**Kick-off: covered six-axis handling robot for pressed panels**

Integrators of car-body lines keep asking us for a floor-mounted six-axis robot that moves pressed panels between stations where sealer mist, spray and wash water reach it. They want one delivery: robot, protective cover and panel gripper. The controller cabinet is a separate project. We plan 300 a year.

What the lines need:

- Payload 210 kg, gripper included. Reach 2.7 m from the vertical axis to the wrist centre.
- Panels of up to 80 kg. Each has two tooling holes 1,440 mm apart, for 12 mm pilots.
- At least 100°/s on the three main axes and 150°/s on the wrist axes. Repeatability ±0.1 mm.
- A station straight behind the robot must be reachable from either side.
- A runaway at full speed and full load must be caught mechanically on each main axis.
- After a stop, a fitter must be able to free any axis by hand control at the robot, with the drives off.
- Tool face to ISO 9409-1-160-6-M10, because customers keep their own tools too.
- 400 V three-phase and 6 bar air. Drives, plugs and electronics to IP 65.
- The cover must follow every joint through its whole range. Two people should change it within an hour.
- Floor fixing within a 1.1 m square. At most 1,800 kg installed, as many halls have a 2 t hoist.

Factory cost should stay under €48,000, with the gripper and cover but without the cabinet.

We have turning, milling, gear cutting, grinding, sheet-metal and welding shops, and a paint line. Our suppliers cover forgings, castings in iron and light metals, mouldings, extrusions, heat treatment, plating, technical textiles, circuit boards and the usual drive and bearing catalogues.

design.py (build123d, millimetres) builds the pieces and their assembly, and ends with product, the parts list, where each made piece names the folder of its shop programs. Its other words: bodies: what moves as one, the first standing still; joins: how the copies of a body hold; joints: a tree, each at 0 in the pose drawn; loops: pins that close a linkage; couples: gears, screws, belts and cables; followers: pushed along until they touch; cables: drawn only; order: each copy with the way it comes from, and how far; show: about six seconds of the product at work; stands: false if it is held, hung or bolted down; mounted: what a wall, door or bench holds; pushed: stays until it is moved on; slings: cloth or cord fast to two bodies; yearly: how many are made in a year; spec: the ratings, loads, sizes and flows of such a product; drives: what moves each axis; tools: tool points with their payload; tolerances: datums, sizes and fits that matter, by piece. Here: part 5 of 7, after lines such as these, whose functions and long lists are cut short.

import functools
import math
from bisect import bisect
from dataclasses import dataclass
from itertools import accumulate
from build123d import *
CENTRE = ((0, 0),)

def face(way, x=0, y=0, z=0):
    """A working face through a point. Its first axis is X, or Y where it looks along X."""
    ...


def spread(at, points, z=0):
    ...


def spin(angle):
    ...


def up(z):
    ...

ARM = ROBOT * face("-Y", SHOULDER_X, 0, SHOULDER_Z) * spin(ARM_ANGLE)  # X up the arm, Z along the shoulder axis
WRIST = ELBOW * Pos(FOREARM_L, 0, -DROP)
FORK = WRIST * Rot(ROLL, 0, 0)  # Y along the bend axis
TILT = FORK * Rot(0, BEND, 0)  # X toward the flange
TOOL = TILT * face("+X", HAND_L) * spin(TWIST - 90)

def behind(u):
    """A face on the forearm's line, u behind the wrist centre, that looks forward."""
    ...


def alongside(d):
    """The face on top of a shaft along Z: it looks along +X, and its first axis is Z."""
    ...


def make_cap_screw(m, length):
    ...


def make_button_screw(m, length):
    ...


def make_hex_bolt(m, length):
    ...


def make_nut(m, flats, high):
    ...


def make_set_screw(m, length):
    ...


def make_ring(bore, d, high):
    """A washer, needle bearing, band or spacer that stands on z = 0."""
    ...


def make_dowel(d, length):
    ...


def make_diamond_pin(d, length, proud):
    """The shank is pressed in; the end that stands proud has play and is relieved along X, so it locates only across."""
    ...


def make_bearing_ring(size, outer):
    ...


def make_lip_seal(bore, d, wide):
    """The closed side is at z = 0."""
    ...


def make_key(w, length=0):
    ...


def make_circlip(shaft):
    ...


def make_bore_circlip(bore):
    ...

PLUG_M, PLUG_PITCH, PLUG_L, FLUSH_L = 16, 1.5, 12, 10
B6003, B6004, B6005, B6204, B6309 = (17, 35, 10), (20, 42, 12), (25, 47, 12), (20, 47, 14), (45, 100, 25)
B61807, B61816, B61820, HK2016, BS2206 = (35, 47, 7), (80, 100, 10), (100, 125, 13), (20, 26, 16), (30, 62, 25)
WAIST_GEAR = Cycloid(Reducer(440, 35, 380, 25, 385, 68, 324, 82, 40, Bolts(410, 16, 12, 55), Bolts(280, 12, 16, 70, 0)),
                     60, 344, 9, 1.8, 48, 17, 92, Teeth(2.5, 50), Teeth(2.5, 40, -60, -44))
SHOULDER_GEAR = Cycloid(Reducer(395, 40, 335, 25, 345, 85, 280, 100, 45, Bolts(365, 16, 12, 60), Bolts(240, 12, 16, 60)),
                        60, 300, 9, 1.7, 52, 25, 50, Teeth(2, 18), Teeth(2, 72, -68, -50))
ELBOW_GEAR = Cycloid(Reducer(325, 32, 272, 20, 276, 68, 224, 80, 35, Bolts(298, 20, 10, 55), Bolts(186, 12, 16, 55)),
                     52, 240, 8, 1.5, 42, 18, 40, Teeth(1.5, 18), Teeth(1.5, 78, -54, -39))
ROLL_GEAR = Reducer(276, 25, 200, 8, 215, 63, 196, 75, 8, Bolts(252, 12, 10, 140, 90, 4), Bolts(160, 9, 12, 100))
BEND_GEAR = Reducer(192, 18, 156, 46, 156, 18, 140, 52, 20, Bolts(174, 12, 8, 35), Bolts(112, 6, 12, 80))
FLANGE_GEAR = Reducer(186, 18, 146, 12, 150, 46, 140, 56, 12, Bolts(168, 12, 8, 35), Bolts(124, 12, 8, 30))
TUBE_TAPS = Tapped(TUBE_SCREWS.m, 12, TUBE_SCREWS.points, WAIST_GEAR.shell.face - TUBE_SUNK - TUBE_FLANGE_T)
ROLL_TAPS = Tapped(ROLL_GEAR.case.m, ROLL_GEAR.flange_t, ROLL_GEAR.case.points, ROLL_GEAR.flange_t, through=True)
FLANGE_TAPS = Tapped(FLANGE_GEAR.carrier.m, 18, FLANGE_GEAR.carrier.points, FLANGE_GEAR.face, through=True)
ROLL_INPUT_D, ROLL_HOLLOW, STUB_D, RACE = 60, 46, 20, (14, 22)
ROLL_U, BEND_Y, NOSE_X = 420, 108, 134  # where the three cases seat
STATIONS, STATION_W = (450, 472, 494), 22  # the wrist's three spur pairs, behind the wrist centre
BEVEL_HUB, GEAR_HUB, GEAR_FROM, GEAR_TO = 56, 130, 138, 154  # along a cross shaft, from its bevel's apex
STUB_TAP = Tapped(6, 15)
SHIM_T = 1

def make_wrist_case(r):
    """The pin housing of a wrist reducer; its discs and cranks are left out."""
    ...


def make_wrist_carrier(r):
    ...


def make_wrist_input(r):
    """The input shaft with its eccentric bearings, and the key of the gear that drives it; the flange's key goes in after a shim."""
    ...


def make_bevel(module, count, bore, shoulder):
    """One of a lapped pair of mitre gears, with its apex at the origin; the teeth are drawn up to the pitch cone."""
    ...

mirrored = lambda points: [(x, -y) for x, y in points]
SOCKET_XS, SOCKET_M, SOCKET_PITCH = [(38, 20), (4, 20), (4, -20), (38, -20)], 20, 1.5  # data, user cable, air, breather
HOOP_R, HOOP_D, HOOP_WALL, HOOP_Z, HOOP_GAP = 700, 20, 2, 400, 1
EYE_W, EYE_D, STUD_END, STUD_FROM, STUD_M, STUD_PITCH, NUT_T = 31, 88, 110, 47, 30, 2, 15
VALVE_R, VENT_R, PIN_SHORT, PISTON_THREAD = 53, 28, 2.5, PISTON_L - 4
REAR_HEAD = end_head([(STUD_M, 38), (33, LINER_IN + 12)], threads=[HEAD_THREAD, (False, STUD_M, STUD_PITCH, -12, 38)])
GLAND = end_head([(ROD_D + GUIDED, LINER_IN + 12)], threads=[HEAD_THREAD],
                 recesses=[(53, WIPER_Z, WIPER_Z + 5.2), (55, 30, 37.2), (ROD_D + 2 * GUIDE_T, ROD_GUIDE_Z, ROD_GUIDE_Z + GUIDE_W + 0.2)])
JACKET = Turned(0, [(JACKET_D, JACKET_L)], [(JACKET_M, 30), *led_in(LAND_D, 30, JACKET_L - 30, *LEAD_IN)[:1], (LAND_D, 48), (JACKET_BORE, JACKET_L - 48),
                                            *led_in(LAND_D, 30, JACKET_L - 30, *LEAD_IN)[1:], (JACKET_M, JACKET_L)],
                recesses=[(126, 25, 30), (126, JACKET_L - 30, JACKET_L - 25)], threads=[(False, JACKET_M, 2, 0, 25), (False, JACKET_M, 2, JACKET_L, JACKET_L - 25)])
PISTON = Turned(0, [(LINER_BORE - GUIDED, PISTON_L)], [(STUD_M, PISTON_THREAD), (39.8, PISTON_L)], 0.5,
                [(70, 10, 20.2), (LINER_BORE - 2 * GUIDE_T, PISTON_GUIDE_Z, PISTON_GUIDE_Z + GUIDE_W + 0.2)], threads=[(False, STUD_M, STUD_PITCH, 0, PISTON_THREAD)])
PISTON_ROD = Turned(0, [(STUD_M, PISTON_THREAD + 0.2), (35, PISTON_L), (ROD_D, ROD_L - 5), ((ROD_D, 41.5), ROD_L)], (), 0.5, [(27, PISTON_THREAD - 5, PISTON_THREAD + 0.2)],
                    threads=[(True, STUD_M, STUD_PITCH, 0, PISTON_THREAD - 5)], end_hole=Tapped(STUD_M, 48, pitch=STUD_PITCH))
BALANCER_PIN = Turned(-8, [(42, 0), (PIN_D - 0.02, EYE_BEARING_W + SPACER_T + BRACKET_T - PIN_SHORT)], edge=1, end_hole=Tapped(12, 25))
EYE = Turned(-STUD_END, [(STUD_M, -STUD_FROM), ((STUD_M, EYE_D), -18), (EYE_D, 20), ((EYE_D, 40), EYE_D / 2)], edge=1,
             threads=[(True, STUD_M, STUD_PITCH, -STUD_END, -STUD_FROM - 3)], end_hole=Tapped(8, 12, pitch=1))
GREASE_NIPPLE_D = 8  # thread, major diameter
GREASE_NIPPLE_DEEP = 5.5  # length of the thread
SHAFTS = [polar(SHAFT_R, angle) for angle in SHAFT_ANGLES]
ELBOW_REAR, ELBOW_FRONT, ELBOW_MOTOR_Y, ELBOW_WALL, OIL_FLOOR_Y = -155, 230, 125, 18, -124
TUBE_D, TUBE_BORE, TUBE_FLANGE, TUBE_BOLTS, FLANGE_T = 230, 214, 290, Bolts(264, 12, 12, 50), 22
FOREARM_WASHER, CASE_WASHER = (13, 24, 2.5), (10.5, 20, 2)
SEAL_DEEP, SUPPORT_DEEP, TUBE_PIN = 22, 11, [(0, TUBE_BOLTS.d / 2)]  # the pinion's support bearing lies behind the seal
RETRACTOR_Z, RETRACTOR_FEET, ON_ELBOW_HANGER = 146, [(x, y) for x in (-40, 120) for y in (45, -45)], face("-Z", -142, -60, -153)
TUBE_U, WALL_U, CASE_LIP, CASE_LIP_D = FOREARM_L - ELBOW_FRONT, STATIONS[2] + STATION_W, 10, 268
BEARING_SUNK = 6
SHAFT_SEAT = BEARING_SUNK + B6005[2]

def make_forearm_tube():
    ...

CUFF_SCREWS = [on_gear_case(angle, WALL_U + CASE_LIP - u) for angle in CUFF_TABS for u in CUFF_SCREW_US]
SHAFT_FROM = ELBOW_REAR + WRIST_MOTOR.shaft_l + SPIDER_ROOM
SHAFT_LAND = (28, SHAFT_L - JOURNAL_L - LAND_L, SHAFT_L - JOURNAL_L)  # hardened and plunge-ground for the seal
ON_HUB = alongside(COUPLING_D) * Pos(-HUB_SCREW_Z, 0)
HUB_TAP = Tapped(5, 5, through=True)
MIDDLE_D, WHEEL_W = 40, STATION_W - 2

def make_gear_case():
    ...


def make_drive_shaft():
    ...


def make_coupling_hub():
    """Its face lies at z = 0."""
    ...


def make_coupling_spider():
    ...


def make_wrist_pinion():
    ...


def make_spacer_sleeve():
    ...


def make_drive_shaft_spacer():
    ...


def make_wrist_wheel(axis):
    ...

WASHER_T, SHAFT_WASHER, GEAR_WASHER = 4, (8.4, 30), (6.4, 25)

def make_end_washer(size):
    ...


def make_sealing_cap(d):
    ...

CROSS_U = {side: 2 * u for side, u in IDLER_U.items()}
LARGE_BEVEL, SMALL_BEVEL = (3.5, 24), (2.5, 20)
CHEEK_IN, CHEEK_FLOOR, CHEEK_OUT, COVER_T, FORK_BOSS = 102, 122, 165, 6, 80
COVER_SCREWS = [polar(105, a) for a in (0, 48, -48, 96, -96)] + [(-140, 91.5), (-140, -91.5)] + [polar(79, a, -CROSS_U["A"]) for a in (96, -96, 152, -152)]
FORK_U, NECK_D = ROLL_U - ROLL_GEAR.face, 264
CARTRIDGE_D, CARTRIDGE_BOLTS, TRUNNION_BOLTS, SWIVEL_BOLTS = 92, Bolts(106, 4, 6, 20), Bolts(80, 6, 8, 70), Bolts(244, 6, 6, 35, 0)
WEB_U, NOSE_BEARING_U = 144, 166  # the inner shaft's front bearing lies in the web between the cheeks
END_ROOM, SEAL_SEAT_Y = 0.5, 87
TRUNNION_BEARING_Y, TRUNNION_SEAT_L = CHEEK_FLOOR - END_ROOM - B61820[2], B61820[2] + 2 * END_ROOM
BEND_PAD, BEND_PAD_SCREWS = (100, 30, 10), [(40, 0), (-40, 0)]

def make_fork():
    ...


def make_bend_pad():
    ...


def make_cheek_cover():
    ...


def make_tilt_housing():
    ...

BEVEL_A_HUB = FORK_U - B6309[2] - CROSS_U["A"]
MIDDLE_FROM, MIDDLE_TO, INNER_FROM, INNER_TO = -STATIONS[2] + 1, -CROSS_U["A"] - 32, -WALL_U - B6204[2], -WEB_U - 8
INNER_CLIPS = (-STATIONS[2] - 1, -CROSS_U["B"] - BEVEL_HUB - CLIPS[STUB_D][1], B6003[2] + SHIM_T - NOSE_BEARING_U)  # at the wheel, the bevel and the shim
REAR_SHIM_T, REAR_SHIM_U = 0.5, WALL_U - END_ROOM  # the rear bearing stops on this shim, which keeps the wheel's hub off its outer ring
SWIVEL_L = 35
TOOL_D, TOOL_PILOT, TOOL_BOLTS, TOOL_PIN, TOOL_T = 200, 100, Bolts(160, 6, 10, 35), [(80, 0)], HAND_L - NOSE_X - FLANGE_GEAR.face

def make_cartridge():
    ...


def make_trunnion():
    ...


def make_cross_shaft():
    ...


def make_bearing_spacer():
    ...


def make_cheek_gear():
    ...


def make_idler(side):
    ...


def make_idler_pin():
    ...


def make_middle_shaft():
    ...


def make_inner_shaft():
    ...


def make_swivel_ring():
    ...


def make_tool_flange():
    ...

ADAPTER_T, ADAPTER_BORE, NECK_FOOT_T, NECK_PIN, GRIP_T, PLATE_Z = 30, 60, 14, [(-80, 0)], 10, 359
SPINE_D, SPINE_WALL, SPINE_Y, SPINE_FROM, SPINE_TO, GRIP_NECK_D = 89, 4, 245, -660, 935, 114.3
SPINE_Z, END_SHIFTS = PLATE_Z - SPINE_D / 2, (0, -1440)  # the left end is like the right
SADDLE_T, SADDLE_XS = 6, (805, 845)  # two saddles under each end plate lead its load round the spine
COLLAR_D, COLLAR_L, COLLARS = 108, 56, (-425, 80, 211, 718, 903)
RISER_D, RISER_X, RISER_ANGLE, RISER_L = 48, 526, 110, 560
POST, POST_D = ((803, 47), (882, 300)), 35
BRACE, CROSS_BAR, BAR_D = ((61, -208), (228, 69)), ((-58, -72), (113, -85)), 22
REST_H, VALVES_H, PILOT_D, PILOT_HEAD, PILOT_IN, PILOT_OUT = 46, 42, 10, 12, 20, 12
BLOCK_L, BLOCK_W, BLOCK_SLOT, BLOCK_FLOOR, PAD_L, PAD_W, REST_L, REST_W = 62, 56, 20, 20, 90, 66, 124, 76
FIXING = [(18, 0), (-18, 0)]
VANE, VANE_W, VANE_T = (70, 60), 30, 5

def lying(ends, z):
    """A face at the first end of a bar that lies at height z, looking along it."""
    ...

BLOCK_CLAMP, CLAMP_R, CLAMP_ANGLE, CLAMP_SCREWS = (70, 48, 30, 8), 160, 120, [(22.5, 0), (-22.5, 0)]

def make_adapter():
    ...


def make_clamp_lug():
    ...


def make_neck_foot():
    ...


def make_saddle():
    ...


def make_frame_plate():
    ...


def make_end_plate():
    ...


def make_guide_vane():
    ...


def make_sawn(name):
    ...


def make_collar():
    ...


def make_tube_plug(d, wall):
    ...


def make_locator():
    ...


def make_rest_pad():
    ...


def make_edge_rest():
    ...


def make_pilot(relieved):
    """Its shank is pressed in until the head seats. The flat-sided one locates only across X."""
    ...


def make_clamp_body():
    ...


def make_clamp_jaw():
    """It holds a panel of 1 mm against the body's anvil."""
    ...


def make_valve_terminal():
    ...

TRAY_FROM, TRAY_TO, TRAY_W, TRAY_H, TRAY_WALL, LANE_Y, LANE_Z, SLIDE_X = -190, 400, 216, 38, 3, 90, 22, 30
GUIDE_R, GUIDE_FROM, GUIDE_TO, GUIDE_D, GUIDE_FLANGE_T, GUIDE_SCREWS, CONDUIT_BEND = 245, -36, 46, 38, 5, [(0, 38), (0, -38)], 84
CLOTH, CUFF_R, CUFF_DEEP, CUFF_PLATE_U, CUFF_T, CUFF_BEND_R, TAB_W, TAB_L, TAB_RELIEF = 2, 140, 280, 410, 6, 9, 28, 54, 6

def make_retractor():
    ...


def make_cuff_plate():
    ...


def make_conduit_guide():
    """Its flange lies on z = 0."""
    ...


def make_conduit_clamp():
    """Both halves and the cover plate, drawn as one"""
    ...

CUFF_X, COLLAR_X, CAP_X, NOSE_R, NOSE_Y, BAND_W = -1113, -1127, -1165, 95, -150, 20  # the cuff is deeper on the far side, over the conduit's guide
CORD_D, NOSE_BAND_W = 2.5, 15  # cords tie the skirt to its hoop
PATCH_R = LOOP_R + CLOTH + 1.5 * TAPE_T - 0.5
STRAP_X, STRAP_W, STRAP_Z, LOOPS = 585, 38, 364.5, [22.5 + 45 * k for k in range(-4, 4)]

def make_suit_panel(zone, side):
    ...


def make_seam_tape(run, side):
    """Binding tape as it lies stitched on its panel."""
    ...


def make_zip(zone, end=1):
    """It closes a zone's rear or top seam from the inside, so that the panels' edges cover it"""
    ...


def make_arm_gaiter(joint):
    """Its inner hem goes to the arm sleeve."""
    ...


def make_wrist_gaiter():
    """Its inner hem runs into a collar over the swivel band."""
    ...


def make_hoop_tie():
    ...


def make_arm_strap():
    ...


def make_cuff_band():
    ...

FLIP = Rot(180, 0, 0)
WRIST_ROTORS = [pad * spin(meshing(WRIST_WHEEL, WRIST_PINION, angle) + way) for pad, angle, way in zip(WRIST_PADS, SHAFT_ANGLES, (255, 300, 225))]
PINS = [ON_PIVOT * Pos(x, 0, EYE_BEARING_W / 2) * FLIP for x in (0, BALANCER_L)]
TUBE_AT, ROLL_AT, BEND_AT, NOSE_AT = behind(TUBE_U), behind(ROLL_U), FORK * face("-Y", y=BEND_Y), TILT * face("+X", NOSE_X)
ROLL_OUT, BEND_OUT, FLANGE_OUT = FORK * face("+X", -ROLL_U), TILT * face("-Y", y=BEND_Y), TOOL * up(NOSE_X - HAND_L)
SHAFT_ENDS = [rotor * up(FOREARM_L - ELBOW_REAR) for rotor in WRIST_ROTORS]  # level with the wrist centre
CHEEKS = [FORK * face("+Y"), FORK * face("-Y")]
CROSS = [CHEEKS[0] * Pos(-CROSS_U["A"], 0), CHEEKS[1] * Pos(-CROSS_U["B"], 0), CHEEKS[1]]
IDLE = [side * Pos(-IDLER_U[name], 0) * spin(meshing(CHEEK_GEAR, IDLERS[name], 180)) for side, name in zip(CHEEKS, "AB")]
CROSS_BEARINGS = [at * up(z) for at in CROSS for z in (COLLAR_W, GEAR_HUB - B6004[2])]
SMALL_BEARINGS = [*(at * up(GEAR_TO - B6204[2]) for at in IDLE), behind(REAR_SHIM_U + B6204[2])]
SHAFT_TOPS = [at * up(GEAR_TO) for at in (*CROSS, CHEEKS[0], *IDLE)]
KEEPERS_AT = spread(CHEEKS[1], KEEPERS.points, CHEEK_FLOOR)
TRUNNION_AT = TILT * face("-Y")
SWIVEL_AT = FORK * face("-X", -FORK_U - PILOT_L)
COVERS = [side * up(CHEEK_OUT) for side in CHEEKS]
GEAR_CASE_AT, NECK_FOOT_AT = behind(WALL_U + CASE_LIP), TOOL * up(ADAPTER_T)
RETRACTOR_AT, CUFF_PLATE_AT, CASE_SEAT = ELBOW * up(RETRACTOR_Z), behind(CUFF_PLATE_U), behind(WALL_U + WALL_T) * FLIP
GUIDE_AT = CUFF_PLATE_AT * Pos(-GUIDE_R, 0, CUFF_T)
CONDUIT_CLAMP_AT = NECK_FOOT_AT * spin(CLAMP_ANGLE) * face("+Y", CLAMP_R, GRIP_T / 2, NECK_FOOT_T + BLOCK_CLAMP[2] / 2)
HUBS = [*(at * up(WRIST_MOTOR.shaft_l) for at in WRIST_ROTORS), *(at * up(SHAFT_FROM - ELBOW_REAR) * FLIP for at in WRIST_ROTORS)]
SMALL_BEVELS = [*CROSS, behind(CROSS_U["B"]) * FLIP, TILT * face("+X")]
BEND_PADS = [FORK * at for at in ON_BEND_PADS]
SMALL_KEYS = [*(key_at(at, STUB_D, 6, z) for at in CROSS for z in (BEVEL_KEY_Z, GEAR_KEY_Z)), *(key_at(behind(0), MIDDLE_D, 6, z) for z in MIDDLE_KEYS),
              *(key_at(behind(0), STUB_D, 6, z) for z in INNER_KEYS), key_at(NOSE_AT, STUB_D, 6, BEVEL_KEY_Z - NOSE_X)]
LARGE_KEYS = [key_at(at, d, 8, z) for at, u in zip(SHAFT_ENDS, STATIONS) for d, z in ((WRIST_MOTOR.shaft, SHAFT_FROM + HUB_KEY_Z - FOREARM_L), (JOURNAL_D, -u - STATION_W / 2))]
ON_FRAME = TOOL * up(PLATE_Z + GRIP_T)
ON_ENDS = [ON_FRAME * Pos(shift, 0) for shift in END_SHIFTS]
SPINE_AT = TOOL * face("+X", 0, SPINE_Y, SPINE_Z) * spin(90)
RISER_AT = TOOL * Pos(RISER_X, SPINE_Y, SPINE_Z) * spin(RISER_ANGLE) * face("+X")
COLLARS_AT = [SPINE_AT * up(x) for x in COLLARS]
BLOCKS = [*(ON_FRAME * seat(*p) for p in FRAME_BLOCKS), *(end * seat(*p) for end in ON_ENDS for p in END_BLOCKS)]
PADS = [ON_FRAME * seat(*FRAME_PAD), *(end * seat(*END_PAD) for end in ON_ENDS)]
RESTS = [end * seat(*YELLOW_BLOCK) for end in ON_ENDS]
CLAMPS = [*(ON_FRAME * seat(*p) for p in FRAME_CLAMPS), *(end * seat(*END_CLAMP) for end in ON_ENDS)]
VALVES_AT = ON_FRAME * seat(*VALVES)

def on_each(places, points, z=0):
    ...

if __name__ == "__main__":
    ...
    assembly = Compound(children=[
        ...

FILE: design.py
        *[p * make_cap_screw(12, 25) for p in on_each(PINS, CENTRE, BALANCER_PIN.end + PIN_SHORT + 5)],  # Pin screw
        TUBE_AT * make_forearm_tube(),  # Forearm tube-1
        TUBE_AT * Pos(*TUBE_PIN[0], -12) * spin(90) * make_diamond_pin(10, 24, 12),  # Forearm pin-1
        *[p * make_ring(*FOREARM_WASHER) for p in spread(TUBE_AT, TUBE_BOLTS.points, FLANGE_T)],  # Forearm washer
        *[p * make_cap_screw(12, 50) for p in spread(TUBE_AT, TUBE_BOLTS.points, FLANGE_T + FOREARM_WASHER[2])],  # Forearm screw
        *[p * make_coupling_hub() for p in HUBS],  # Coupling hub
        *[p * make_coupling_spider() for p in HUBS[:3]],  # Coupling spider
        *[p * make_set_screw(5, 5) for p in [at * ON_HUB for at in HUBS]],  # Coupling set screw
        *[p * make_drive_shaft() for p in on_each(WRIST_ROTORS, CENTRE, SHAFT_FROM - ELBOW_REAR)],  # Drive shaft
        *[p * make_lip_seal(SHAFT_LAND[0], 40, 7) for p in spread(behind(WALL_U + SHAFT_SEAT + 8), SHAFTS)],  # Drive shaft seal
        behind(WALL_U + B6204[2] + 8) * make_sealing_cap(40),  # Sealing cap-1
        *[p * make_bearing_ring(B6005, True) for p in spread(behind(WALL_U + SHAFT_SEAT), SHAFTS)],  # Drive shaft bearing outer ring
        *[p * make_bearing_ring(B6005, False) for p in spread(behind(WALL_U + SHAFT_SEAT), SHAFTS)],  # Drive shaft bearing inner ring
        *[p * make_bore_circlip(B6005[1]) for p in spread(behind(WALL_U + BEARING_SUNK), SHAFTS)],  # Drive shaft bearing circlip
        *[p * make_drive_shaft_spacer() for p in spread(behind(WALL_U + BEARING_SUNK), SHAFTS)],  # Drive shaft spacer
        *[p * make_wrist_pinion() for p in [at * up(-u - STATION_W) for at, u in zip(SHAFT_ENDS, STATIONS)]],  # Wrist pinion
        *[p * make_spacer_sleeve() for p in [at * up(-u - STATION_W) for at, own in zip(SHAFT_ENDS, STATIONS) for u in STATIONS if u != own]],  # Spacer sleeve
        *[p * make_key(8) for p in LARGE_KEYS],  # Drive shaft key
        *[p * make_end_washer(SHAFT_WASHER) for p in on_each(SHAFT_ENDS, CENTRE, -STATIONS[0])],  # Drive shaft washer
        *[p * make_cap_screw(8, 20) for p in on_each(SHAFT_ENDS, CENTRE, WASHER_T - STATIONS[0])],  # Drive shaft screw
        GEAR_CASE_AT * make_gear_case(),  # Gear case-1
        *[p * make_ring(*CASE_WASHER) for p in spread(CASE_SEAT, mirrored(ROLL_GEAR.case.points))],  # Gear case washer
        *[p * make_cap_screw(10, 140) for p in spread(CASE_SEAT, mirrored(ROLL_GEAR.case.points), CASE_WASHER[2])],  # Gear case screw
        behind(STATIONS[0] + STATION_W - 1) * make_wrist_wheel("Roll"),  # Roll wheel-1
        behind(STATIONS[1] + STATION_W - 1) * make_wrist_wheel("Bend"),  # Bend wheel-1
        behind(STATIONS[2] + STATION_W - 1) * make_wrist_wheel("Flange"),  # Flange wheel-1
        ROLL_AT * make_wrist_case(ROLL_GEAR),  # Roll reducer case-1
        ROLL_OUT * make_wrist_carrier(ROLL_GEAR),  # Roll reducer carrier-1
        ROLL_AT * make_wrist_input(ROLL_GEAR),  # Roll reducer input-1
        BEND_AT * make_wrist_case(BEND_GEAR),  # Bend reducer case-1
        BEND_OUT * make_wrist_carrier(BEND_GEAR),  # Bend reducer carrier-1
        BEND_AT * make_wrist_input(BEND_GEAR),  # Bend reducer input-1
        NOSE_AT * make_wrist_case(FLANGE_GEAR),  # Flange reducer case-1
        FLANGE_OUT * make_wrist_carrier(FLANGE_GEAR),  # Flange reducer carrier-1
        NOSE_AT * make_wrist_input(FLANGE_GEAR),  # Flange reducer input-1
        *[p * make_cap_screw(12, 100) for p in spread(ROLL_OUT * FLIP, ROLL_GEAR.carrier.points, ROLL_GEAR.back - 12)],  # Roll carrier screw
        FORK * make_fork(),  # Fork-1
        SWIVEL_AT * make_swivel_ring(),  # Swivel ring-1
        *[p * make_cap_screw(6, 35) for p in spread(SWIVEL_AT, SWIVEL_BOLTS.points, SWIVEL_L - 9)],  # Swivel screw
        behind(0) * make_middle_shaft(),  # Middle shaft-1
        behind(0) * make_inner_shaft(),  # Inner shaft-1
        *[p * make_circlip(STUB_D) for p in [behind(-z) for z in INNER_CLIPS[:2]]],  # Inner shaft circlip
        behind(NOSE_BEARING_U) * make_bearing_ring(B6003, True),  # Nose bearing outer ring-1
        behind(NOSE_BEARING_U) * make_bearing_ring(B6003, False),  # Nose bearing inner ring-1
        behind(NOSE_BEARING_U - B6003[2]) * make_bore_circlip(B6003[1]),  # Nose bearing circlip-1
        behind(NOSE_BEARING_U - B6003[2]) * make_ring(B6003[0] + 0.1, 24, SHIM_T),  # Nose shim-1
        behind(-INNER_CLIPS[2]) * make_circlip(B6003[0]),  # Nose circlip-1
        FORK * face("-X", -WEB_U) * make_sealing_cap(B6003[1]),  # Web cap-1
        *[p * make_bend_pad() for p in BEND_PADS],  # Bend pad
        *[p * make_cap_screw(5, 12) for p in on_each(BEND_PADS, BEND_PAD_SCREWS, BEND_PAD[2] - 6)],  # Bend pad screw
        behind(FORK_U) * make_bearing_ring(B6309, True),  # Middle bearing outer ring-1
        behind(FORK_U) * make_bearing_ring(B6309, False),  # Middle bearing inner ring-1

        *[p * make_ring(HK2016[0] + 0.03, *HK2016[1:]) for p in [behind(-MIDDLE_FROM), behind(HK2016[2] - MIDDLE_TO)]],  # Needle bearing
        behind(CROSS_U["A"]) * FLIP * make_bevel(*LARGE_BEVEL, MIDDLE_D, BEVEL_A_HUB),  # Bend driving bevel-1
        CROSS[0] * make_bevel(*LARGE_BEVEL, STUB_D, BEVEL_HUB),  # Bend driven bevel-1
        *[p * make_bevel(*SMALL_BEVEL, STUB_D, BEVEL_HUB) for p in [behind(CROSS_U["B"]) * FLIP, CROSS[2]]],  # Flange driving bevel
        *[p * make_bevel(*SMALL_BEVEL, STUB_D, BEVEL_HUB) for p in [CROSS[1], TILT * face("+X")]],  # Flange driven bevel
        behind(CROSS_U["A"]) * FLIP * up(BEVEL_A_HUB - SHIM_T) * make_ring(MIDDLE_D + 0.1, 50, SHIM_T),  # Large bevel shim-1
        *[p * make_ring(STUB_D + 0.1, 28, SHIM_T) for p in on_each(SMALL_BEVELS, CENTRE, BEVEL_HUB - SHIM_T)],  # Bevel shim
        *[p * make_cross_shaft() for p in CROSS],  # Cross shaft
        *[p * make_key(6) for p in SMALL_KEYS],  # Wrist key
        *[p * make_bearing_ring(B6004, True) for p in CROSS_BEARINGS],  # Cross bearing outer ring
        *[p * make_bearing_ring(B6004, False) for p in CROSS_BEARINGS],  # Cross bearing inner ring
        *[p * make_bearing_spacer() for p in CROSS],  # Bearing spacer
        *[p * make_cartridge() for p in CROSS[:2]],  # Bearing cartridge
        *[p * make_cap_screw(6, 20) for p in on_each(CROSS[:2], CARTRIDGE_BOLTS.points, GEAR_HUB)],  # Cartridge screw
        *[p * make_cheek_gear() for p in [*CROSS, CHEEKS[0]]],  # Cheek gear
        IDLE[0] * make_idler("A"),  # Large idler-1
        IDLE[1] * make_idler("B"),  # Small idler-1
        *[p * make_idler_pin() for p in IDLE],  # Idler pin
        *[p * make_bearing_ring(B6204, True) for p in SMALL_BEARINGS[:2]],  # Idler bearing outer ring
        *[p * make_bearing_ring(B6204, False) for p in SMALL_BEARINGS[:2]],  # Idler bearing inner ring
        SMALL_BEARINGS[2] * make_bearing_ring(B6204, True),  # Inner shaft bearing outer ring-1
        SMALL_BEARINGS[2] * make_bearing_ring(B6204, False),  # Inner shaft bearing inner ring-1
        behind(REAR_SHIM_U) * make_ring(STUB_D + 0.1, 28, REAR_SHIM_T),  # Inner shaft shim-1
        *[p * make_end_washer(GEAR_WASHER) for p in [*SHAFT_TOPS, *KEEPERS_AT]],  # Gear washer
        *[p * make_cap_screw(6, 16) for p in on_each([*SHAFT_TOPS, *KEEPERS_AT], CENTRE, WASHER_T)],  # Gear screw
        *[p * make_cap_screw(8, 35) for p in spread(BEND_AT * FLIP, BEND_GEAR.case.points, BEND_GEAR.flange_t)],  # Bend case screw
        *[p * make_cap_screw(12, 80) for p in spread(BEND_OUT * FLIP, BEND_GEAR.carrier.points, BEND_GEAR.back - 12)],  # Bend carrier screw
        TILT * make_tilt_housing(),  # Tilt housing-1
        TRUNNION_AT * make_trunnion(),  # Trunnion-1
        *[p * make_cap_screw(8, 70) for p in spread(TRUNNION_AT, TRUNNION_BOLTS.points, GEAR_HUB - 9)],  # Trunnion screw
        CHEEKS[1] * up(TRUNNION_BEARING_Y) * make_bearing_ring(B61820, True),  # Trunnion bearing outer ring-1
        CHEEKS[1] * up(TRUNNION_BEARING_Y) * make_bearing_ring(B61820, False),  # Trunnion bearing inner ring-1
        CHEEKS[1] * up(SEAL_SEAT_Y) * make_lip_seal(100, 120, 12),  # Trunnion seal-1
        *[p * make_cheek_cover() for p in COVERS],  # Cheek cover
        *[p * make_button_screw(5, 16) for p in on_each(COVERS, COVER_SCREWS, COVER_T)],  # Cover screw
        *[p * make_cap_screw(8, 35) for p in spread(NOSE_AT, FLANGE_GEAR.case.points, FLANGE_GEAR.flange_t)],  # Flange case screw
        TOOL * make_tool_flange(),  # Tool flange-1
        *[p * make_cap_screw(8, 30) for p in spread(TOOL, FLANGE_GEAR.carrier.points, -11)],  # Tool flange screw
        *[p * make_diamond_pin(10, 24, 12) for p in [TOOL * Pos(*TOOL_PIN[0], 12) * FLIP, NECK_FOOT_AT * Pos(*NECK_PIN[0], -12)]],  # Tool pin
        TOOL * make_adapter(),  # Adapter-1
        *[p * make_cap_screw(10, 65) for p in spread(NECK_FOOT_AT, TOOL_BOLTS.points, NECK_FOOT_T)],  # Adapter screw
        NECK_FOOT_AT * make_neck_foot(),  # Neck foot-1
        TOOL * up(ADAPTER_T + NECK_FOOT_T) * make_sawn("Neck"),  # Neck-1
        TOOL * face("+Y", z=SPINE_Z) * make_sawn("Outrigger"),  # Outrigger-1
        CONDUIT_CLAMP_AT * up(-GRIP_T) * make_clamp_lug(),  # Clamp lug-1
        TOOL * up(PLATE_Z) * make_frame_plate(),  # Frame plate-1
        SPINE_AT * make_sawn("Spine"),  # Spine-1
        RISER_AT * make_sawn("Riser"),  # Riser-1
        ON_FRAME * lying(BRACE, BAR_D / 2) * make_sawn("Brace"),  # Brace-1
        ON_FRAME * lying(CROSS_BAR, BAR_D / 2) * make_sawn("Cross bar"),  # Cross bar-1
        *[p * make_end_plate() for p in on_each(ON_ENDS, CENTRE, -GRIP_T)],  # End plate
        *[p * make_saddle() for p in [TOOL * face("+X", shift + x - SADDLE_T / 2, SPINE_Y, SPINE_Z) for shift in END_SHIFTS for x in SADDLE_XS]],  # Saddle
        *[p * make_sawn("Post") for p in [end * lying(POST, POST_D / 2) for end in ON_ENDS]],  # Post
        *[p * make_collar() for p in COLLARS_AT],  # Collar
        COLLARS_AT[2] * alongside(COLLAR_D) * spin(110) * make_guide_vane(),  # Guide vane-1
        *[p * make_hex_bolt(8, 12) for p in [COLLARS_AT[k] * alongside(SPINE_D) * up(12) for k in (0, 1, 3, 4)]],  # Collar bolt
        COLLARS_AT[2] * alongside(SPINE_D) * up(25) * make_hex_bolt(8, 25),  # Vane bolt-1
        COLLARS_AT[2] * alongside(COLLAR_D) * up(VANE_T) * make_nut(8, 13, 6.8),  # Vane nut-1
        *[p * make_tube_plug(SPINE_D, SPINE_WALL) for p in [SPINE_AT * up(SPINE_TO), SPINE_AT * up(SPINE_FROM) * FLIP]],  # Spine plug
        RISER_AT * up(RISER_L) * make_tube_plug(RISER_D, 3),  # Riser plug-1
        *[p * make_locator() for p in BLOCKS],  # Locator
        *[p * make_cap_screw(8, 30) for p in on_each(BLOCKS, FIXING, BLOCK_FLOOR)],  # Locator screw
        *[p * make_rest_pad() for p in PADS],  # Rest pad
        *[p * make_cap_screw(8, 45) for p in on_each(PADS, FIXING, REST_H - 10)],  # Pad screw
        PADS[1] * up(REST_H) * make_pilot(False),  # Round pilot-1
        PADS[2] * up(REST_H) * make_pilot(True),  # Flat-sided pilot-1
        *[p * make_edge_rest() for p in RESTS],  # Edge rest
        *[p * make_cap_screw(8, 35) for p in on_each(RESTS, FIXING, REST_H - 20)],  # Rest screw
        *[p * make_clamp_body() for p in CLAMPS],  # Clamp body
        *[p * make_clamp_jaw() for p in CLAMPS],  # Clamp jaw
        VALVES_AT * make_valve_terminal(),  # Valve terminal-1
        *[p * make_cap_screw(8, 20) for p in on_each([at * FLIP for at in (*CLAMPS, VALVES_AT)], FIXING, GRIP_T)],  # Unit screw
        RETRACTOR_AT * make_retractor(),  # Retractor-1
        *[p * make_button_screw(8, 20) for p in spread(RETRACTOR_AT, RETRACTOR_FEET, TRAY_WALL)],  # Retractor screw
        CUFF_PLATE_AT * make_cuff_plate(),  # Cuff plate-1
        *[p * make_cap_screw(8, 20) for p in [GEAR_CASE_AT * at * up(CUFF_T) for at in CUFF_SCREWS]],  # Cuff plate screw
        GUIDE_AT * make_conduit_guide(),  # Conduit guide-1
        *[p * make_button_screw(6, 12) for p in spread(GUIDE_AT, GUIDE_SCREWS, GUIDE_FLANGE_T)],  # Guide screw
        CONDUIT_CLAMP_AT * make_conduit_clamp(),  # Conduit clamp-1
        *[p * make_cap_screw(10, 65) for p in spread(CONDUIT_CLAMP_AT, CLAMP_SCREWS, BLOCK_CLAMP[1] + BLOCK_CLAMP[3])],  # Conduit clamp screw
        Location() * make_suit_panel("Skirt", -1),  # Skirt near panel-1
        Location() * make_suit_panel("Skirt", 1),  # Skirt far panel-1
        Location() * make_seam_tape("Hoop", -1),  # Hoop near tape-1
        Location() * make_seam_tape("Hoop", 1),  # Hoop far tape-1
        Location() * make_seam_tape("Skirt front", -1),  # Skirt front near tape-1
        Location() * make_seam_tape("Skirt rear", -1),  # Skirt rear near tape-1
        Location() * make_seam_tape("Balancer", -1),  # Balancer near tape-1
        Location() * make_seam_tape("Motor cap", -1),  # Motor cap near tape-1
        Location() * make_suit_panel("Arm sleeve", -1),  # Arm sleeve near panel-1
        Location() * make_suit_panel("Arm sleeve", 1),  # Arm sleeve far panel-1
        Location() * make_seam_tape("Sleeve front", -1),  # Sleeve front near tape-1
        Location() * make_seam_tape("Sleeve front", 1),  # Sleeve front far tape-1
        Location() * make_seam_tape("Sleeve rear", -1),  # Sleeve rear near tape-1
        Location() * make_seam_tape("Sleeve rear", 1),  # Sleeve rear far tape-1
        Location() * make_suit_panel("Hood", -1),  # Hood near panel-1
        Location() * make_suit_panel("Hood", 1),  # Hood far panel-1
        Location() * make_seam_tape("Hood hem", -1),  # Hood hem near tape-1
        Location() * make_seam_tape("Hood hem", 1),  # Hood hem far tape-1
        Location() * make_seam_tape("Hood front", -1),  # Hood front near tape-1
        Location() * make_seam_tape("Hood crown", -1),  # Hood crown near tape-1
        Location() * make_seam_tape("Hood crown", 1),  # Hood crown far tape-1
        Location() * make_suit_panel("Forearm sleeve", -1),  # Forearm sleeve near panel-1
        Location() * make_suit_panel("Forearm sleeve", 1),  # Forearm sleeve far panel-1
        Location() * make_seam_tape("Forearm", -1),  # Forearm near tape-1
        Location() * make_suit_panel("Wrist cap", -1),  # Wrist cap lower panel-1
        Location() * make_suit_panel("Wrist cap", 1),  # Wrist cap upper panel-1
        Location() * make_seam_tape("Wrist", -1),  # Wrist near tape-1
        Location() * make_arm_gaiter("Shoulder"),  # Shoulder gaiter-1
        Location() * make_arm_gaiter("Elbow"),  # Elbow gaiter-1
        Location() * make_wrist_gaiter(),  # Wrist gaiter-1
        Location() * make_zip("Skirt"),  # Skirt zip-1
        Location() * make_zip("Arm sleeve"),  # Arm sleeve zip-1
        Location() * make_zip("Hood"),  # Hood zip-1
        Location() * make_zip("Forearm sleeve", 0.85),  # Forearm sleeve zip-1
        *[p * make_hoop_tie() for p in [up(HOOP_Z) * spin(angle) * face("+Y", HOOP_R) for angle in LOOPS]],  # Hoop tie
        *[p * make_dowel(16, CLOTH) for p in [up(HOOP_Z) * spin(angle) * face("+X", PATCH_R) for angle in LOOPS]],  # Tack patch
        ARM * make_arm_strap(),  # Arm strap-1
        behind(CUFF_X - WRIST.position.X + BAND_W) * make_cuff_band(),  # Cuff band-1
        behind(COLLAR_X - WRIST.position.X + 1) * make_ring(2 * (CUFF_R - CLOTH), 2 * CUFF_R, BAND_W),  # Swivel band-1
        TILT * face("+X", -NOSE_Y + 1 - NOSE_BAND_W) * make_ring(2 * (NOSE_R - CLOTH), 2 * NOSE_R, NOSE_BAND_W),  # Nose band-1
    ])


# ---------------------------------------------------------------- product
S235, S355, C45, ALLOY, GEAR_STEEL = "mild steel S235", "structural steel S355", "steel C45", "alloy steel 42CrMo4", "case-hardening steel 16MnCr5"
SHAFTING, STEEL, DUCTILE, A356, ALU, SHEET_ALU = "hardened shaft steel", "steel", "ductile iron", "aluminium A356", "aluminium 6061-T6", "aluminium 5052-H32"
ORANGE, GRIPPER_ORANGE, GRIPPER_YELLOW, SUIT_RED, TAPE_YELLOW = "#e8641b paint", "#ee8f12 paint", "#f6b21a paint", "#e23a14 plastic", "#f2c21a plastic"
MAIN_SERVO = "servo motor 5.5 kW, 400 V, 35 N m, up to 5000 rpm, with 24 V brake, resolver and Pt1000 in the winding"
WRIST_SERVO = "servo motor 2.5 kW, 400 V, 11 N m, up to 4500 rpm, with 24 V brake, resolver and Pt1000 in the winding"
SMALL_PIN = "flat-sided locating pin 10 x 24, hardened and ground, shank r6, head g6"
TAPE, EARTH_COLOUR = "polyester binding tape, 18 wide", "#a8c020 plastic"
GAITER, ZIP = "concertina gaiter of coated fabric, {} folds of {}, with return elastic and hook-and-loop hems", "water-repellent open-end coil zip, size 8, 28 wide"
EYE_BEARING, AIR_CLAMP = "sealed spherical roller bearing BS2-2206, 30 x 62 x 25, 66 kN", "pneumatic toggle clamp actuator, bore 40, 6 bar, with end sensors"
JAW_COUPLING, SUPPORT_BEARING = "backlash-free jaw coupling size 19, 40 x 66, keyed bores 24, spider 98 Shore A, 21 N m", "sealed thin section bearing 61807, 35 x 47 x 7, radial, 4.4 kN"
REDUCERS = {"Waist": "hollow cycloidal reducer, 440 mm, 3.9 kN m", "Shoulder": "cycloidal reducer, 395 mm, 241 to 1, 6.8 kN m", "Elbow": "cycloidal reducer, 325 mm, 226 to 1, 4.9 kN m",
            "Roll": "hollow cycloidal reducer, 276 mm, 45 to 1, 1.2 kN m", "Bend": "cycloidal reducer, 192 mm, 51 to 1, 1.2 kN m", "Flange": "cycloidal reducer, 186 mm, 41 to 1, 0.75 kN m",
            "Large bevel": "lapped bevel gearbox set, module 3.5, 24 to 24", "Small bevel": "lapped bevel gearbox set, module 2.5, 20 to 20"}


def made(folder, material, finish, **more):
    return {"folder": folder, "material": material, "finish": finish, **more}


def bought(name, material, finish, grams, **more):
    return {"bought": name, "material": material, "finish": finish, "grams": grams, **more}


def thread(male, d, pitch, z0, z1):
    return {"male": male, "d": d, "pitch": pitch, "from": [0, 0, z0], "to": [0, 0, z1]}


def each(name, last, first=1):
    return [f"{name}-{k}" for k in range(first, last + 1)]


PIECES = {
    "Floor plate": made("floor_plate", S355, "#8a7466 paint"),
    "Base": made("base", "cast iron", "#c8561a paint"),
    "Foot pin": {"bought": "ISO2338 16x50"},
    "Diamond pin": bought("flat-sided locating pin 16 x 50, hardened and ground, shank r6, head g6", STEEL, "bright steel", 63),
    "Foot washer": {"bought": "ISO7089 M24"},
    "Foot bolt": {"bought": "ISO4017 M24x70"},
    "Jacking screw": {"bought": "ISO4017 M20x100"},
    "Drag ring": made("drag_ring", S355, "#c8561a paint"),
    "Crush tube": made("crush_tube", S235, "#c8561a paint"),
    "Crush tube bolt": {"bought": "ISO4017 M8x40"},
    "Sole cord": bought("sealing cord, 6 thick, nbr, vulcanised to a loop of 2625", "rubber NBR", "black rubber", 92),
    "Drain O-ring": {"bought": "ORING 15x3"},
    "Drain barb": bought("hose barb fitting M16x1.5, hose 10 mm, straight, brass", "brass", "brass", 44, threads=[thread(True, PLUG_M, PLUG_PITCH, -1.5, -PLUG_L)]),
    "Drain valve": bought("self-closing oil drain valve M16 x 1.5, bulkhead, with a 10 mm hose tail", "brass", "nickel", 86, threads=[thread(True, PLUG_M, PLUG_PITCH, -1.5, -18)]),
    "Connector panel": made("connector_panel", SHEET_ALU, "black anodised"),
    "Panel screw": {"bought": "ISO4762 M6x12"},
    "Motor socket": bought("modular heavy-duty connector, size 24B, 10 poles of 70 A, 12 of 10 A and earth, 690 V", "aluminium", "grey paint", 380),
    "Wrist motor socket": bought("modular heavy-duty connector, size 10B, 9 poles of 40 A, 12 of 10 A and earth, 690 V", "aluminium", "grey paint", 220),
    "Socket screw": {"bought": "ISO4762 M4x10"},
    "Signal socket": bought("circular connector M23, 12 pins, panel, 160 V 7 A", "brass", "nickel", 73, threads=[thread(True, SOCKET_M, SOCKET_PITCH, 0, -12)]),
    "Air inlet": bought("bulkhead air coupling M20 x 1.5, 8 mm tube, 10 bar", "brass", "nickel", 73, threads=[thread(True, SOCKET_M, SOCKET_PITCH, 0, -12)]),
    "Breather": bought("membrane vent plug M20 x 1.5, IP 68", "polyamide", "black plastic", 6, threads=[thread(True, SOCKET_M, SOCKET_PITCH, 0, -6)]),
    "Button boot": bought("push-in sealing boot with a hard plunger, 7 mm hole", "silicone rubber", "black rubber", 0.36),
    "Button guard": made("button_guard", SHEET_ALU, "black anodised"),
    "Guard screw": {"bought": "ISO7380 M5x10"},
    "Light pipe": bought("press-in light pipe 3 x 12, ribbed", "polycarbonate", "clear", 0.11),
    "Harness clamp": bought("rubber-lined pipe clamp 59 to 63, on an M10 hanger stud", STEEL, "zinc steel", 180, threads=[thread(True, 10, 1.5, 0, -14)]),
    "Harness insert": bought("split strain-relief insert 62 x 24, punched for 15 lines", "rubber NBR", "black rubber", 48),
    "Elbow harness clamp": bought("rubber-lined pipe clamp 36 to 40, on an M10 hanger stud", STEEL, "zinc steel", 140, threads=[thread(True, 10, 1.5, 0, -14)]),
    "Base gland": bought("split compression seal for a 70 mm hole, punched for 15 lines, IP 65, with strain relief", "rubber NBR", "black rubber", 140),
    "Earth lug": bought("tubular cable lug for M6 and 6 mm2, crimped", "copper, tinned", "tin", 2.1),
    "Earth washer": bought("serrated lock washer DIN 6798 A 6.4", "spring steel", "zinc steel", 0.35),
    "Earth screw": {"bought": "ISO4762 M6x12"},
    "Brake release board": made("brake_release_board", "FR4", "green"),
    "Measurement board": made("measurement_board", "FR4", "green"),
    "Short standoff": bought("brass board spacer M3 x 10, male-female", "brass", "brass", 2.2, threads=[thread(True, 3, 0.5, 0, -6), thread(False, 3, 0.5, 10, 4)]),
    "Long standoff": bought("brass board spacer M3 x 40, male-female", "brass", "brass", 8.9, threads=[thread(True, 3, 0.5, 0, -6), thread(False, 3, 0.5, 40, 34)]),
    "Board screw": {"bought": "ISO7380 M3x6"},
    "Waist pin housing": bought(REDUCERS["Waist"], STEEL, "blackened steel", 23000),
    "Waist main bearing": bought(REDUCERS["Waist"], "bearing steel", "ground steel", 1900),
    "Waist output seal": bought(REDUCERS["Waist"], "rubber", "black rubber", 170),
    "Waist carrier": bought(REDUCERS["Waist"], STEEL, "blackened steel", 45000, threads=WAIST_GEAR.taps().listed() + TUBE_TAPS.listed()),
    "Waist crank": bought(REDUCERS["Waist"], STEEL, "bright steel", 2200),
    "Waist cycloid disc": bought(REDUCERS["Waist"], STEEL, "bright steel", 8600),
    "Waist O-ring": {"bought": "ORING 375x3"},
    "Waist case screw": {"bought": "ISO4762 M12x55"},
    "Waist carrier screw": {"bought": "ISO4762 M16x70"},
    "Shoulder pin housing": bought(REDUCERS["Shoulder"], STEEL, "blackened steel", 25000),
    "Shoulder main bearing": bought(REDUCERS["Shoulder"], "bearing steel", "ground steel", 1700),
    "Shoulder output seal": bought(REDUCERS["Shoulder"], "rubber", "black rubber", 150),
    "Shoulder carrier": bought(REDUCERS["Shoulder"], STEEL, "blackened steel", 40000, threads=SHOULDER_GEAR.taps().listed()),
    "Shoulder crank": bought(REDUCERS["Shoulder"], STEEL, "bright steel", 4100),
    "Shoulder cycloid disc": bought(REDUCERS["Shoulder"], STEEL, "bright steel", 8800),
    "Shoulder O-ring": {"bought": "ORING 330x3"},
    "Shoulder case screw": {"bought": "ISO4762 M12x60"},
    "Shoulder carrier screw": {"bought": "ISO4762 M16x60"},
    "Elbow pin housing": bought(REDUCERS["Elbow"], STEEL, "blackened steel", 13000),
    "Elbow main bearing": bought(REDUCERS["Elbow"], "bearing steel", "ground steel", 1400),
    "Elbow output seal": bought(REDUCERS["Elbow"], "rubber", "black rubber", 120),
    "Elbow carrier": bought(REDUCERS["Elbow"], STEEL, "blackened steel", 21000, threads=ELBOW_GEAR.taps().listed()),
    "Elbow crank": bought(REDUCERS["Elbow"], STEEL, "bright steel", 2200),
    "Elbow cycloid disc": bought(REDUCERS["Elbow"], STEEL, "bright steel", 4000),
    "Elbow O-ring": {"bought": "ORING 267x3"},
    "Elbow case screw": {"bought": "ISO4762 M10x55"},
    "Elbow carrier screw": {"bought": "ISO4762 M16x55"},
    "Cable tube": made("cable_tube", C45, "blackened steel"),
    "Tube O-ring": {"bought": "ORING 87x3"},
    "Tube screw": {"bought": "ISO4762 M6x16"},
    "Tube grommet": bought("cable guard cap for an 80 mm tube, bore 64", "rubber NBR", "black rubber", 32),
    "Centre gear": made("centre_gear", GEAR_STEEL, "bright steel"),
    "Centre bearing outer ring": bought("thin section bearing 80 x 100 x 10, radial, C3, 15 kN", "bearing steel", "ground steel", 120),
    "Centre bearing inner ring": bought("thin section bearing 80 x 100 x 10, radial, C3, 15 kN", "bearing steel", "ground steel", 52),
    "Centre spacer": made("centre_spacer", C45, "blackened steel"),
    "Tube circlip": bought("shaft circlip DIN 471 80 x 2.5, groove 76.5 x 2.65", "spring steel", "blackened steel", 28, flexible=True),
    "Turret": made("turret", DUCTILE, ORANGE),
    "Tube seal": bought("rotary shaft seal 80 x 100 x 10, type A, nbr", "rubber", "black rubber", 31),
    "Hoop": made("hoop", S355, "grey paint"),
    "Hoop stay": made("hoop_stay", S355, "grey paint"),
    "Stay bolt": {"bought": "ISO4017 M8x25"},
    "Lower arm": made("lower_arm", DUCTILE, ORANGE),
    "Window grommet": bought("split strain-relief grommet for a 96 mm hole, 15 mm wall, with a band clamp for a 38 mm bundle", "rubber NBR", "black rubber", 160),
    "Hatch plug": bought("push-in blanking plug for a 98 mm hole", "rubber NBR", "black rubber", 76),
    "Elbow housing": made("elbow_housing", A356, ORANGE),
    "Elbow seal": bought("rotary shaft seal 35 x 52 x 7, type A, nbr", "rubber", "black rubber", 11),
    "Support bearing outer ring": bought(SUPPORT_BEARING, "bearing steel", "ground steel", 21),
    "Support bearing inner ring": bought(SUPPORT_BEARING, "bearing steel", "ground steel", 9),
    "Support snap ring": bought("bore snap ring SB 47 x 1.5, groove 48.2 x 1.6", "spring steel", "blackened steel", 3.7, flexible=True),
    "Stop buffer": bought("buffer sleeve 49 x 80 x 40, 90 Shore A", "polyurethane rubber", "black rubber", 150),
    "Stop pin": made("stop_pin", ALLOY, "blackened steel"),
    "Waist stop pin": made("waist_stop_pin", ALLOY, "blackened steel"),
    "Elbow stop pin": made("elbow_stop_pin", S235, "blackened steel"),
    "Main motor housing": bought(MAIN_SERVO, "aluminium", "black paint", 5900),
    "Main motor stator": bought(MAIN_SERVO, "electrical steel and copper", "copper", 10000),
    "Main motor brake": bought(MAIN_SERVO, STEEL, "bright steel", 2800),
    "Main motor resolver": bought(MAIN_SERVO, STEEL, "bright steel", 540),
    "Main motor rotor": bought(MAIN_SERVO, STEEL, "bright steel", 6900),
    "Main motor O-ring": {"bought": "ORING 120x2"},
    "Main motor screw": {"bought": "ISO4762 M12x35"},
    "Wrist motor housing": bought(WRIST_SERVO, "aluminium", "black paint", 2700),
    "Wrist motor stator": bought(WRIST_SERVO, "electrical steel and copper", "copper", 4200),
    "Wrist motor brake": bought(WRIST_SERVO, STEEL, "bright steel", 1500),
    "Wrist motor resolver": bought(WRIST_SERVO, STEEL, "bright steel", 280),
    "Wrist motor rotor": bought(WRIST_SERVO, STEEL, "bright steel", 2500),
    "Wrist motor O-ring": {"bought": "ORING 116x2"},
    "Wrist motor screw": {"bought": "ISO4762 M8x30"},
    "Main motor plug": bought("circular power plug M40, keyed, 630 V, 4 poles of 75 A and 4 of 30 A", "zinc", "nickel", 420),
    "Motor plug": bought("circular power plug M23, keyed, 630 V, 4 poles of 30 A and 4 of 7 A", "zinc", "nickel", 110),
    "Resolver plug": bought("circular signal plug M17, keyed, 60 V, 12 poles of 3.6 A", "zinc", "nickel", 44),
    "Waist pinion": made("waist_pinion", GEAR_STEEL, "bright steel"),
    "Shoulder pinion": made("shoulder_pinion", GEAR_STEEL, "bright steel"),
    "Elbow pinion": made("elbow_pinion", GEAR_STEEL, "bright steel"),
    "Pinion set screw": {"bought": "ISO4026 M8x10"},
    "Plug ring": bought("flat sealing ring DIN 7603 16 x 20 x 1.5, copper, for M16", "copper, annealed", "copper", 1.4),
    "Oil plug": bought("screw plug DIN908 M16x1.5, steel, hexagon socket 8", S235, "zinc steel", 24, threads=[thread(True, PLUG_M, PLUG_PITCH, 0, -PLUG_L)]),
    "Flush plug": bought("taper screw plug DIN906 M16x1.5, steel, hexagon socket 8", S235, "blackened steel", 12.3, threads=[thread(True, PLUG_M, PLUG_PITCH, 0, -FLUSH_L)]),
    "Balancer bracket": made("balancer_bracket", S355, ORANGE),
    "Bracket pin": bought("hardened dowel pin 20 m6 x 70 with puller thread, steel, ISO 8735", "hardened steel", "ground steel", 160),
    "Bracket screw": {"bought": "ISO4762 M20x70"},
    "Balancer jacket": made("balancer_jacket", S355, "black paint", threads=JACKET.listed()),
    "Balancer liner": made("balancer_liner", S355, "bright steel"),
    "Balancer rear head": made("balancer_rear_head", C45, "blackened steel", threads=REAR_HEAD.listed()),
    "Balancer gland": made("balancer_gland", "cast iron", "blackened steel", threads=GLAND.listed()),
    "Jacket O-ring": {"bought": "ORING 115x3"},
    "Liner O-ring": {"bought": "ORING 80x3"},
    "Rod seal": bought("gas u-cup 45 x 55 x 7, nbr, 160 bar", "rubber NBR", "black rubber", 4.6),
    "Valve seal": bought("bonded seal M8, 8.7 x 14 x 1, nitrile, 400 bar", STEEL, "zinc steel", 0.6),
    "Port seal": bought("bonded seal M10, 10.7 x 16 x 1.5, nitrile, 400 bar", STEEL, "zinc steel", 1.1),
    "Filling valve": bought("nitrogen filling valve M8 x 1, 300 bar", "brass", "brass", 17, threads=[thread(True, 8, 1, 0, -9)]),
    "Gas gauge": bought("back-entry pressure gauge 40, glycerine-filled, 0 to 160 bar, M10 x 1", "stainless steel", "stainless steel", 110, threads=[thread(True, 10, 1, 0, -10)]),
    "Burst plug": bought("burst plug M10 x 1, opens at 130 bar", "stainless steel", "stainless steel", 21, threads=[thread(True, 10, 1, 0, -10)]),
    "Rod wiper": bought("rod wiper 45 x 53 x 5, nbr", "rubber NBR", "black rubber", 2.7),
    "Rod guide ring": bought("guide band 10 x 1.5, bronze-filled PTFE, cut for a 45 rod", "PTFE", "brown plastic", 7, flexible=True),
    "Piston guide ring": bought("guide band 10 x 1.5, bronze-filled PTFE, cut for an 85 bore", "PTFE", "brown plastic", 12, flexible=True),
    "Balancer piston": made("balancer_piston", "cast iron", "bright steel", threads=PISTON.listed()),
    "Piston seal": bought("gas u-cup 70 x 85 x 10, nbr, 160 bar", "rubber NBR", "black rubber", 11),
    "Rod O-ring": {"bought": "ORING 35x3"},
    "Piston rod": made("piston_rod", SHAFTING, "chrome", threads=PISTON_ROD.listed()),
    "Balancer eye": made("balancer_eye", ALLOY, "blackened steel", threads=EYE.listed()),
    "Grease nipple": bought("grease nipple M8x1, DIN 71412 A, straight", "zinc steel", "zinc steel", 4.4, threads=[thread(True, GREASE_NIPPLE_D, 1, -GREASE_NIPPLE_DEEP, 0)]),
    "Eye bearing outer ring": bought(EYE_BEARING, "bearing steel", "ground steel", 250),
    "Eye bearing inner ring": bought(EYE_BEARING, "bearing steel", "ground steel", 90),
    "Lock nut": bought("thin nut ISO 8675 M30 x 2", STEEL, "zinc steel", 130, threads=[thread(False, STUD_M, STUD_PITCH, 0, NUT_T)]),
    "Balancer pin": made("balancer_pin", ALLOY, "blackened steel"),
    "Pin spacer": made("pin_spacer", C45, "blackened steel"),
    "Pin washer": bought("heavy washer DIN 6340 M12, 35 x 5, hardened", STEEL, "zinc steel", 33),
    "Pin screw": {"bought": "ISO4762 M12x25"},
    "Forearm tube": made("forearm_tube", A356, ORANGE),
    "Forearm pin": bought(SMALL_PIN, STEEL, "bright steel", 12),
    "Forearm washer": {"bought": "ISO7089 M12"},
    "Forearm screw": {"bought": "ISO4762 M12x50"},
    "Coupling hub": bought(JAW_COUPLING, "aluminium", "aluminium", 58, threads=HUB_TAP.listed(ON_HUB)),
    "Coupling spider": bought(JAW_COUPLING, "polyurethane rubber", "red rubber", 9),
    "Coupling set screw": {"bought": "ISO4026 M5x5"},
    "Drive shaft": made("drive_shaft", ALLOY, "bright steel"),
    "Drive shaft seal": bought("rotary shaft seal 28 x 40 x 7, type A, nbr", "rubber", "black rubber", 7.1),
    "Sealing cap": bought("sealing end cap 40 x 7, nbr", "rubber", "black rubber", 9.9),
    "Drive shaft bearing outer ring": {"bought": "BEARING 6005"},
    "Drive shaft bearing inner ring": {"bought": "BEARING 6005"},
    "Drive shaft bearing circlip": bought("bore circlip DIN 472 47 x 1.75, groove 49.5 x 1.85", "spring steel", "blackened steel", 6.5, flexible=True),
    "Drive shaft spacer": made("drive_shaft_spacer", C45, "blackened steel"),
    "Wrist pinion": made("wrist_pinion", GEAR_STEEL, "bright steel"),
    "Spacer sleeve": made("spacer_sleeve", C45, "blackened steel"),
    "Drive shaft key": bought("parallel key DIN6885 A 8 x 7 x 18, steel C45", C45, "bright steel", 7.2),
    "Drive shaft washer": made("drive_shaft_washer", S355, "blackened steel"),
    "Drive shaft screw": {"bought": "ISO4762 M8x20"},
    "Gear case": made("gear_case", ALU, ORANGE),
    "Gear case washer": {"bought": "ISO7089 M10"},
    "Gear case screw": {"bought": "ISO4762 M10x140"},
    "Roll wheel": made("roll_wheel", GEAR_STEEL, "bright steel"),
    "Bend wheel": made("bend_wheel", GEAR_STEEL, "bright steel"),
    "Flange wheel": made("flange_wheel", GEAR_STEEL, "bright steel"),
    "Roll reducer case": bought(REDUCERS["Roll"], STEEL, "blackened steel", 8100, threads=ROLL_TAPS.listed()),
    "Roll reducer carrier": bought(REDUCERS["Roll"], STEEL, "blackened steel", 12000),
    "Roll reducer input": bought(REDUCERS["Roll"], STEEL, "bright steel", 2200),

    "Bend reducer case": bought(REDUCERS["Bend"], STEEL, "blackened steel", 3600),
    "Bend reducer carrier": bought(REDUCERS["Bend"], STEEL, "blackened steel", 5500),
    "Bend reducer input": bought(REDUCERS["Bend"], STEEL, "bright steel", 790, threads=STUB_TAP.listed(face("-Z", z=BEND_Y - GEAR_TO + 0.5))),
    "Flange reducer case": bought(REDUCERS["Flange"], STEEL, "blackened steel", 2600),
    "Flange reducer carrier": bought(REDUCERS["Flange"], STEEL, "blackened steel", 5500, threads=FLANGE_TAPS.listed()),
    "Flange reducer input": bought(REDUCERS["Flange"], STEEL, "bright steel", 1100),
    "Roll carrier screw": {"bought": "ISO4762 M12x100"},
    "Fork": made("fork", A356, ORANGE),
    "Swivel ring": made("swivel_ring", ALU, "black anodised"),
    "Swivel screw": {"bought": "ISO4762 M6x35"},
    "Middle shaft": made("middle_shaft", ALLOY, "bright steel"),
    "Inner shaft": made("inner_shaft", SHAFTING, "bright steel"),
    "Inner shaft circlip": bought("shaft circlip DIN 471 20 x 1.2, groove 19 x 1.3", "spring steel", "blackened steel", 1.3, flexible=True),
    "Nose bearing outer ring": {"bought": "BEARING 6003"},
    "Nose bearing inner ring": {"bought": "BEARING 6003"},
    "Nose bearing circlip": bought("bore circlip DIN 472 35 x 1.5, groove 37 x 1.6", "spring steel", "blackened steel", 3.3, flexible=True),
    "Nose shim": bought("shim ring 17 x 24 x 1, steel, DIN 988", STEEL, "bright steel", 1.8),
    "Nose circlip": bought("shaft circlip DIN 471 17 x 1, groove 16.2 x 1.1", "spring steel", "blackened steel", 0.8, flexible=True),
    "Web cap": bought("sealing end cap 35 x 7, nbr", "rubber", "black rubber", 7.8),
    "Bend pad": bought("stop buffer strip 100 x 30 x 10, 90 Shore A, with two steel washers moulded in", "polyurethane rubber", "black rubber", 36),
    "Bend pad screw": {"bought": "ISO4762 M5x12"},
    "Middle bearing outer ring": bought("deep groove ball bearing 6309, 45 x 100 x 25", "bearing steel", "ground steel", 740),
    "Middle bearing inner ring": bought("deep groove ball bearing 6309, 45 x 100 x 25", "bearing steel", "ground steel", 230),
    "Needle bearing": bought("drawn cup needle bearing HK2016, 20 x 26 x 16", "bearing steel", "bright steel", 19),
    "Bend driving bevel": bought(REDUCERS["Large bevel"], STEEL, "bright steel", 450),
    "Bend driven bevel": bought(REDUCERS["Large bevel"], STEEL, "bright steel", 430),
    "Flange driving bevel": bought(REDUCERS["Small bevel"], STEEL, "bright steel", 280),
    "Flange driven bevel": bought(REDUCERS["Small bevel"], STEEL, "bright steel", 280),
    "Large bevel shim": bought("shim ring 40 x 50 x 1, steel, DIN 988", STEEL, "bright steel", 5.5),
    "Bevel shim": bought("shim ring 20 x 28 x 1, steel, DIN 988", STEEL, "bright steel", 2.4),
    "Cross shaft": made("cross_shaft", ALLOY, "bright steel"),
    "Wrist key": bought("parallel key DIN6885 A 6 x 6 x 18, steel C45", C45, "bright steel", 4.7),
    "Cross bearing outer ring": {"bought": "BEARING 6004"},
    "Cross bearing inner ring": {"bought": "BEARING 6004"},
    "Bearing spacer": made("bearing_spacer", C45, "blackened steel"),
    "Bearing cartridge": made("bearing_cartridge", ALU, "aluminium"),
    "Cartridge screw": {"bought": "ISO4762 M6x20"},
    "Cheek gear": made("cheek_gear", GEAR_STEEL, "bright steel"),
    "Large idler": made("large_idler", GEAR_STEEL, "bright steel"),
    "Small idler": made("small_idler", GEAR_STEEL, "bright steel"),
    "Idler pin": made("idler_pin", ALLOY, "bright steel"),
    "Idler bearing outer ring": {"bought": "BEARING 6204"},
    "Idler bearing inner ring": {"bought": "BEARING 6204"},
    "Inner shaft bearing outer ring": {"bought": "BEARING 6204"},
    "Inner shaft bearing inner ring": {"bought": "BEARING 6204"},
    "Inner shaft shim": bought("shim ring 20 x 28 x 0.5, steel, DIN 988", STEEL, "bright steel", 1.2),
    "Gear washer": made("gear_washer", S355, "blackened steel"),
    "Gear screw": {"bought": "ISO4762 M6x16"},
    "Bend case screw": {"bought": "ISO4762 M8x35"},
    "Bend carrier screw": {"bought": "ISO4762 M12x80"},
    "Tilt housing": made("tilt_housing", DUCTILE, ORANGE),
    "Trunnion": made("trunnion", C45, "bright steel"),
    "Trunnion screw": {"bought": "ISO4762 M8x70"},
    "Trunnion bearing outer ring": bought("thin section bearing 100 x 125 x 13, radial, 18.3 kN", "bearing steel", "ground steel", 250),
    "Trunnion bearing inner ring": bought("thin section bearing 100 x 125 x 13, radial, 18.3 kN", "bearing steel", "ground steel", 110),
    "Trunnion seal": bought("radial lip seal 100 x 120 x 12, nbr", "rubber", "black rubber", 43),
    "Cheek cover": made("cheek_cover", SHEET_ALU, ORANGE),
    "Cover screw": {"bought": "ISO7380 M5x16"},
    "Flange case screw": {"bought": "ISO4762 M8x35"},
    "Tool flange": made("tool_flange", C45, "blackened steel"),
    "Tool flange screw": {"bought": "ISO4762 M8x30"},
    "Tool pin": bought(SMALL_PIN, STEEL, "bright steel", 12),
    "Adapter": made("adapter", ALU, "#17402c paint"),
    "Adapter screw": {"bought": "ISO4762 M10x65"},
    "Neck foot": made("neck_foot", S235, GRIPPER_ORANGE),
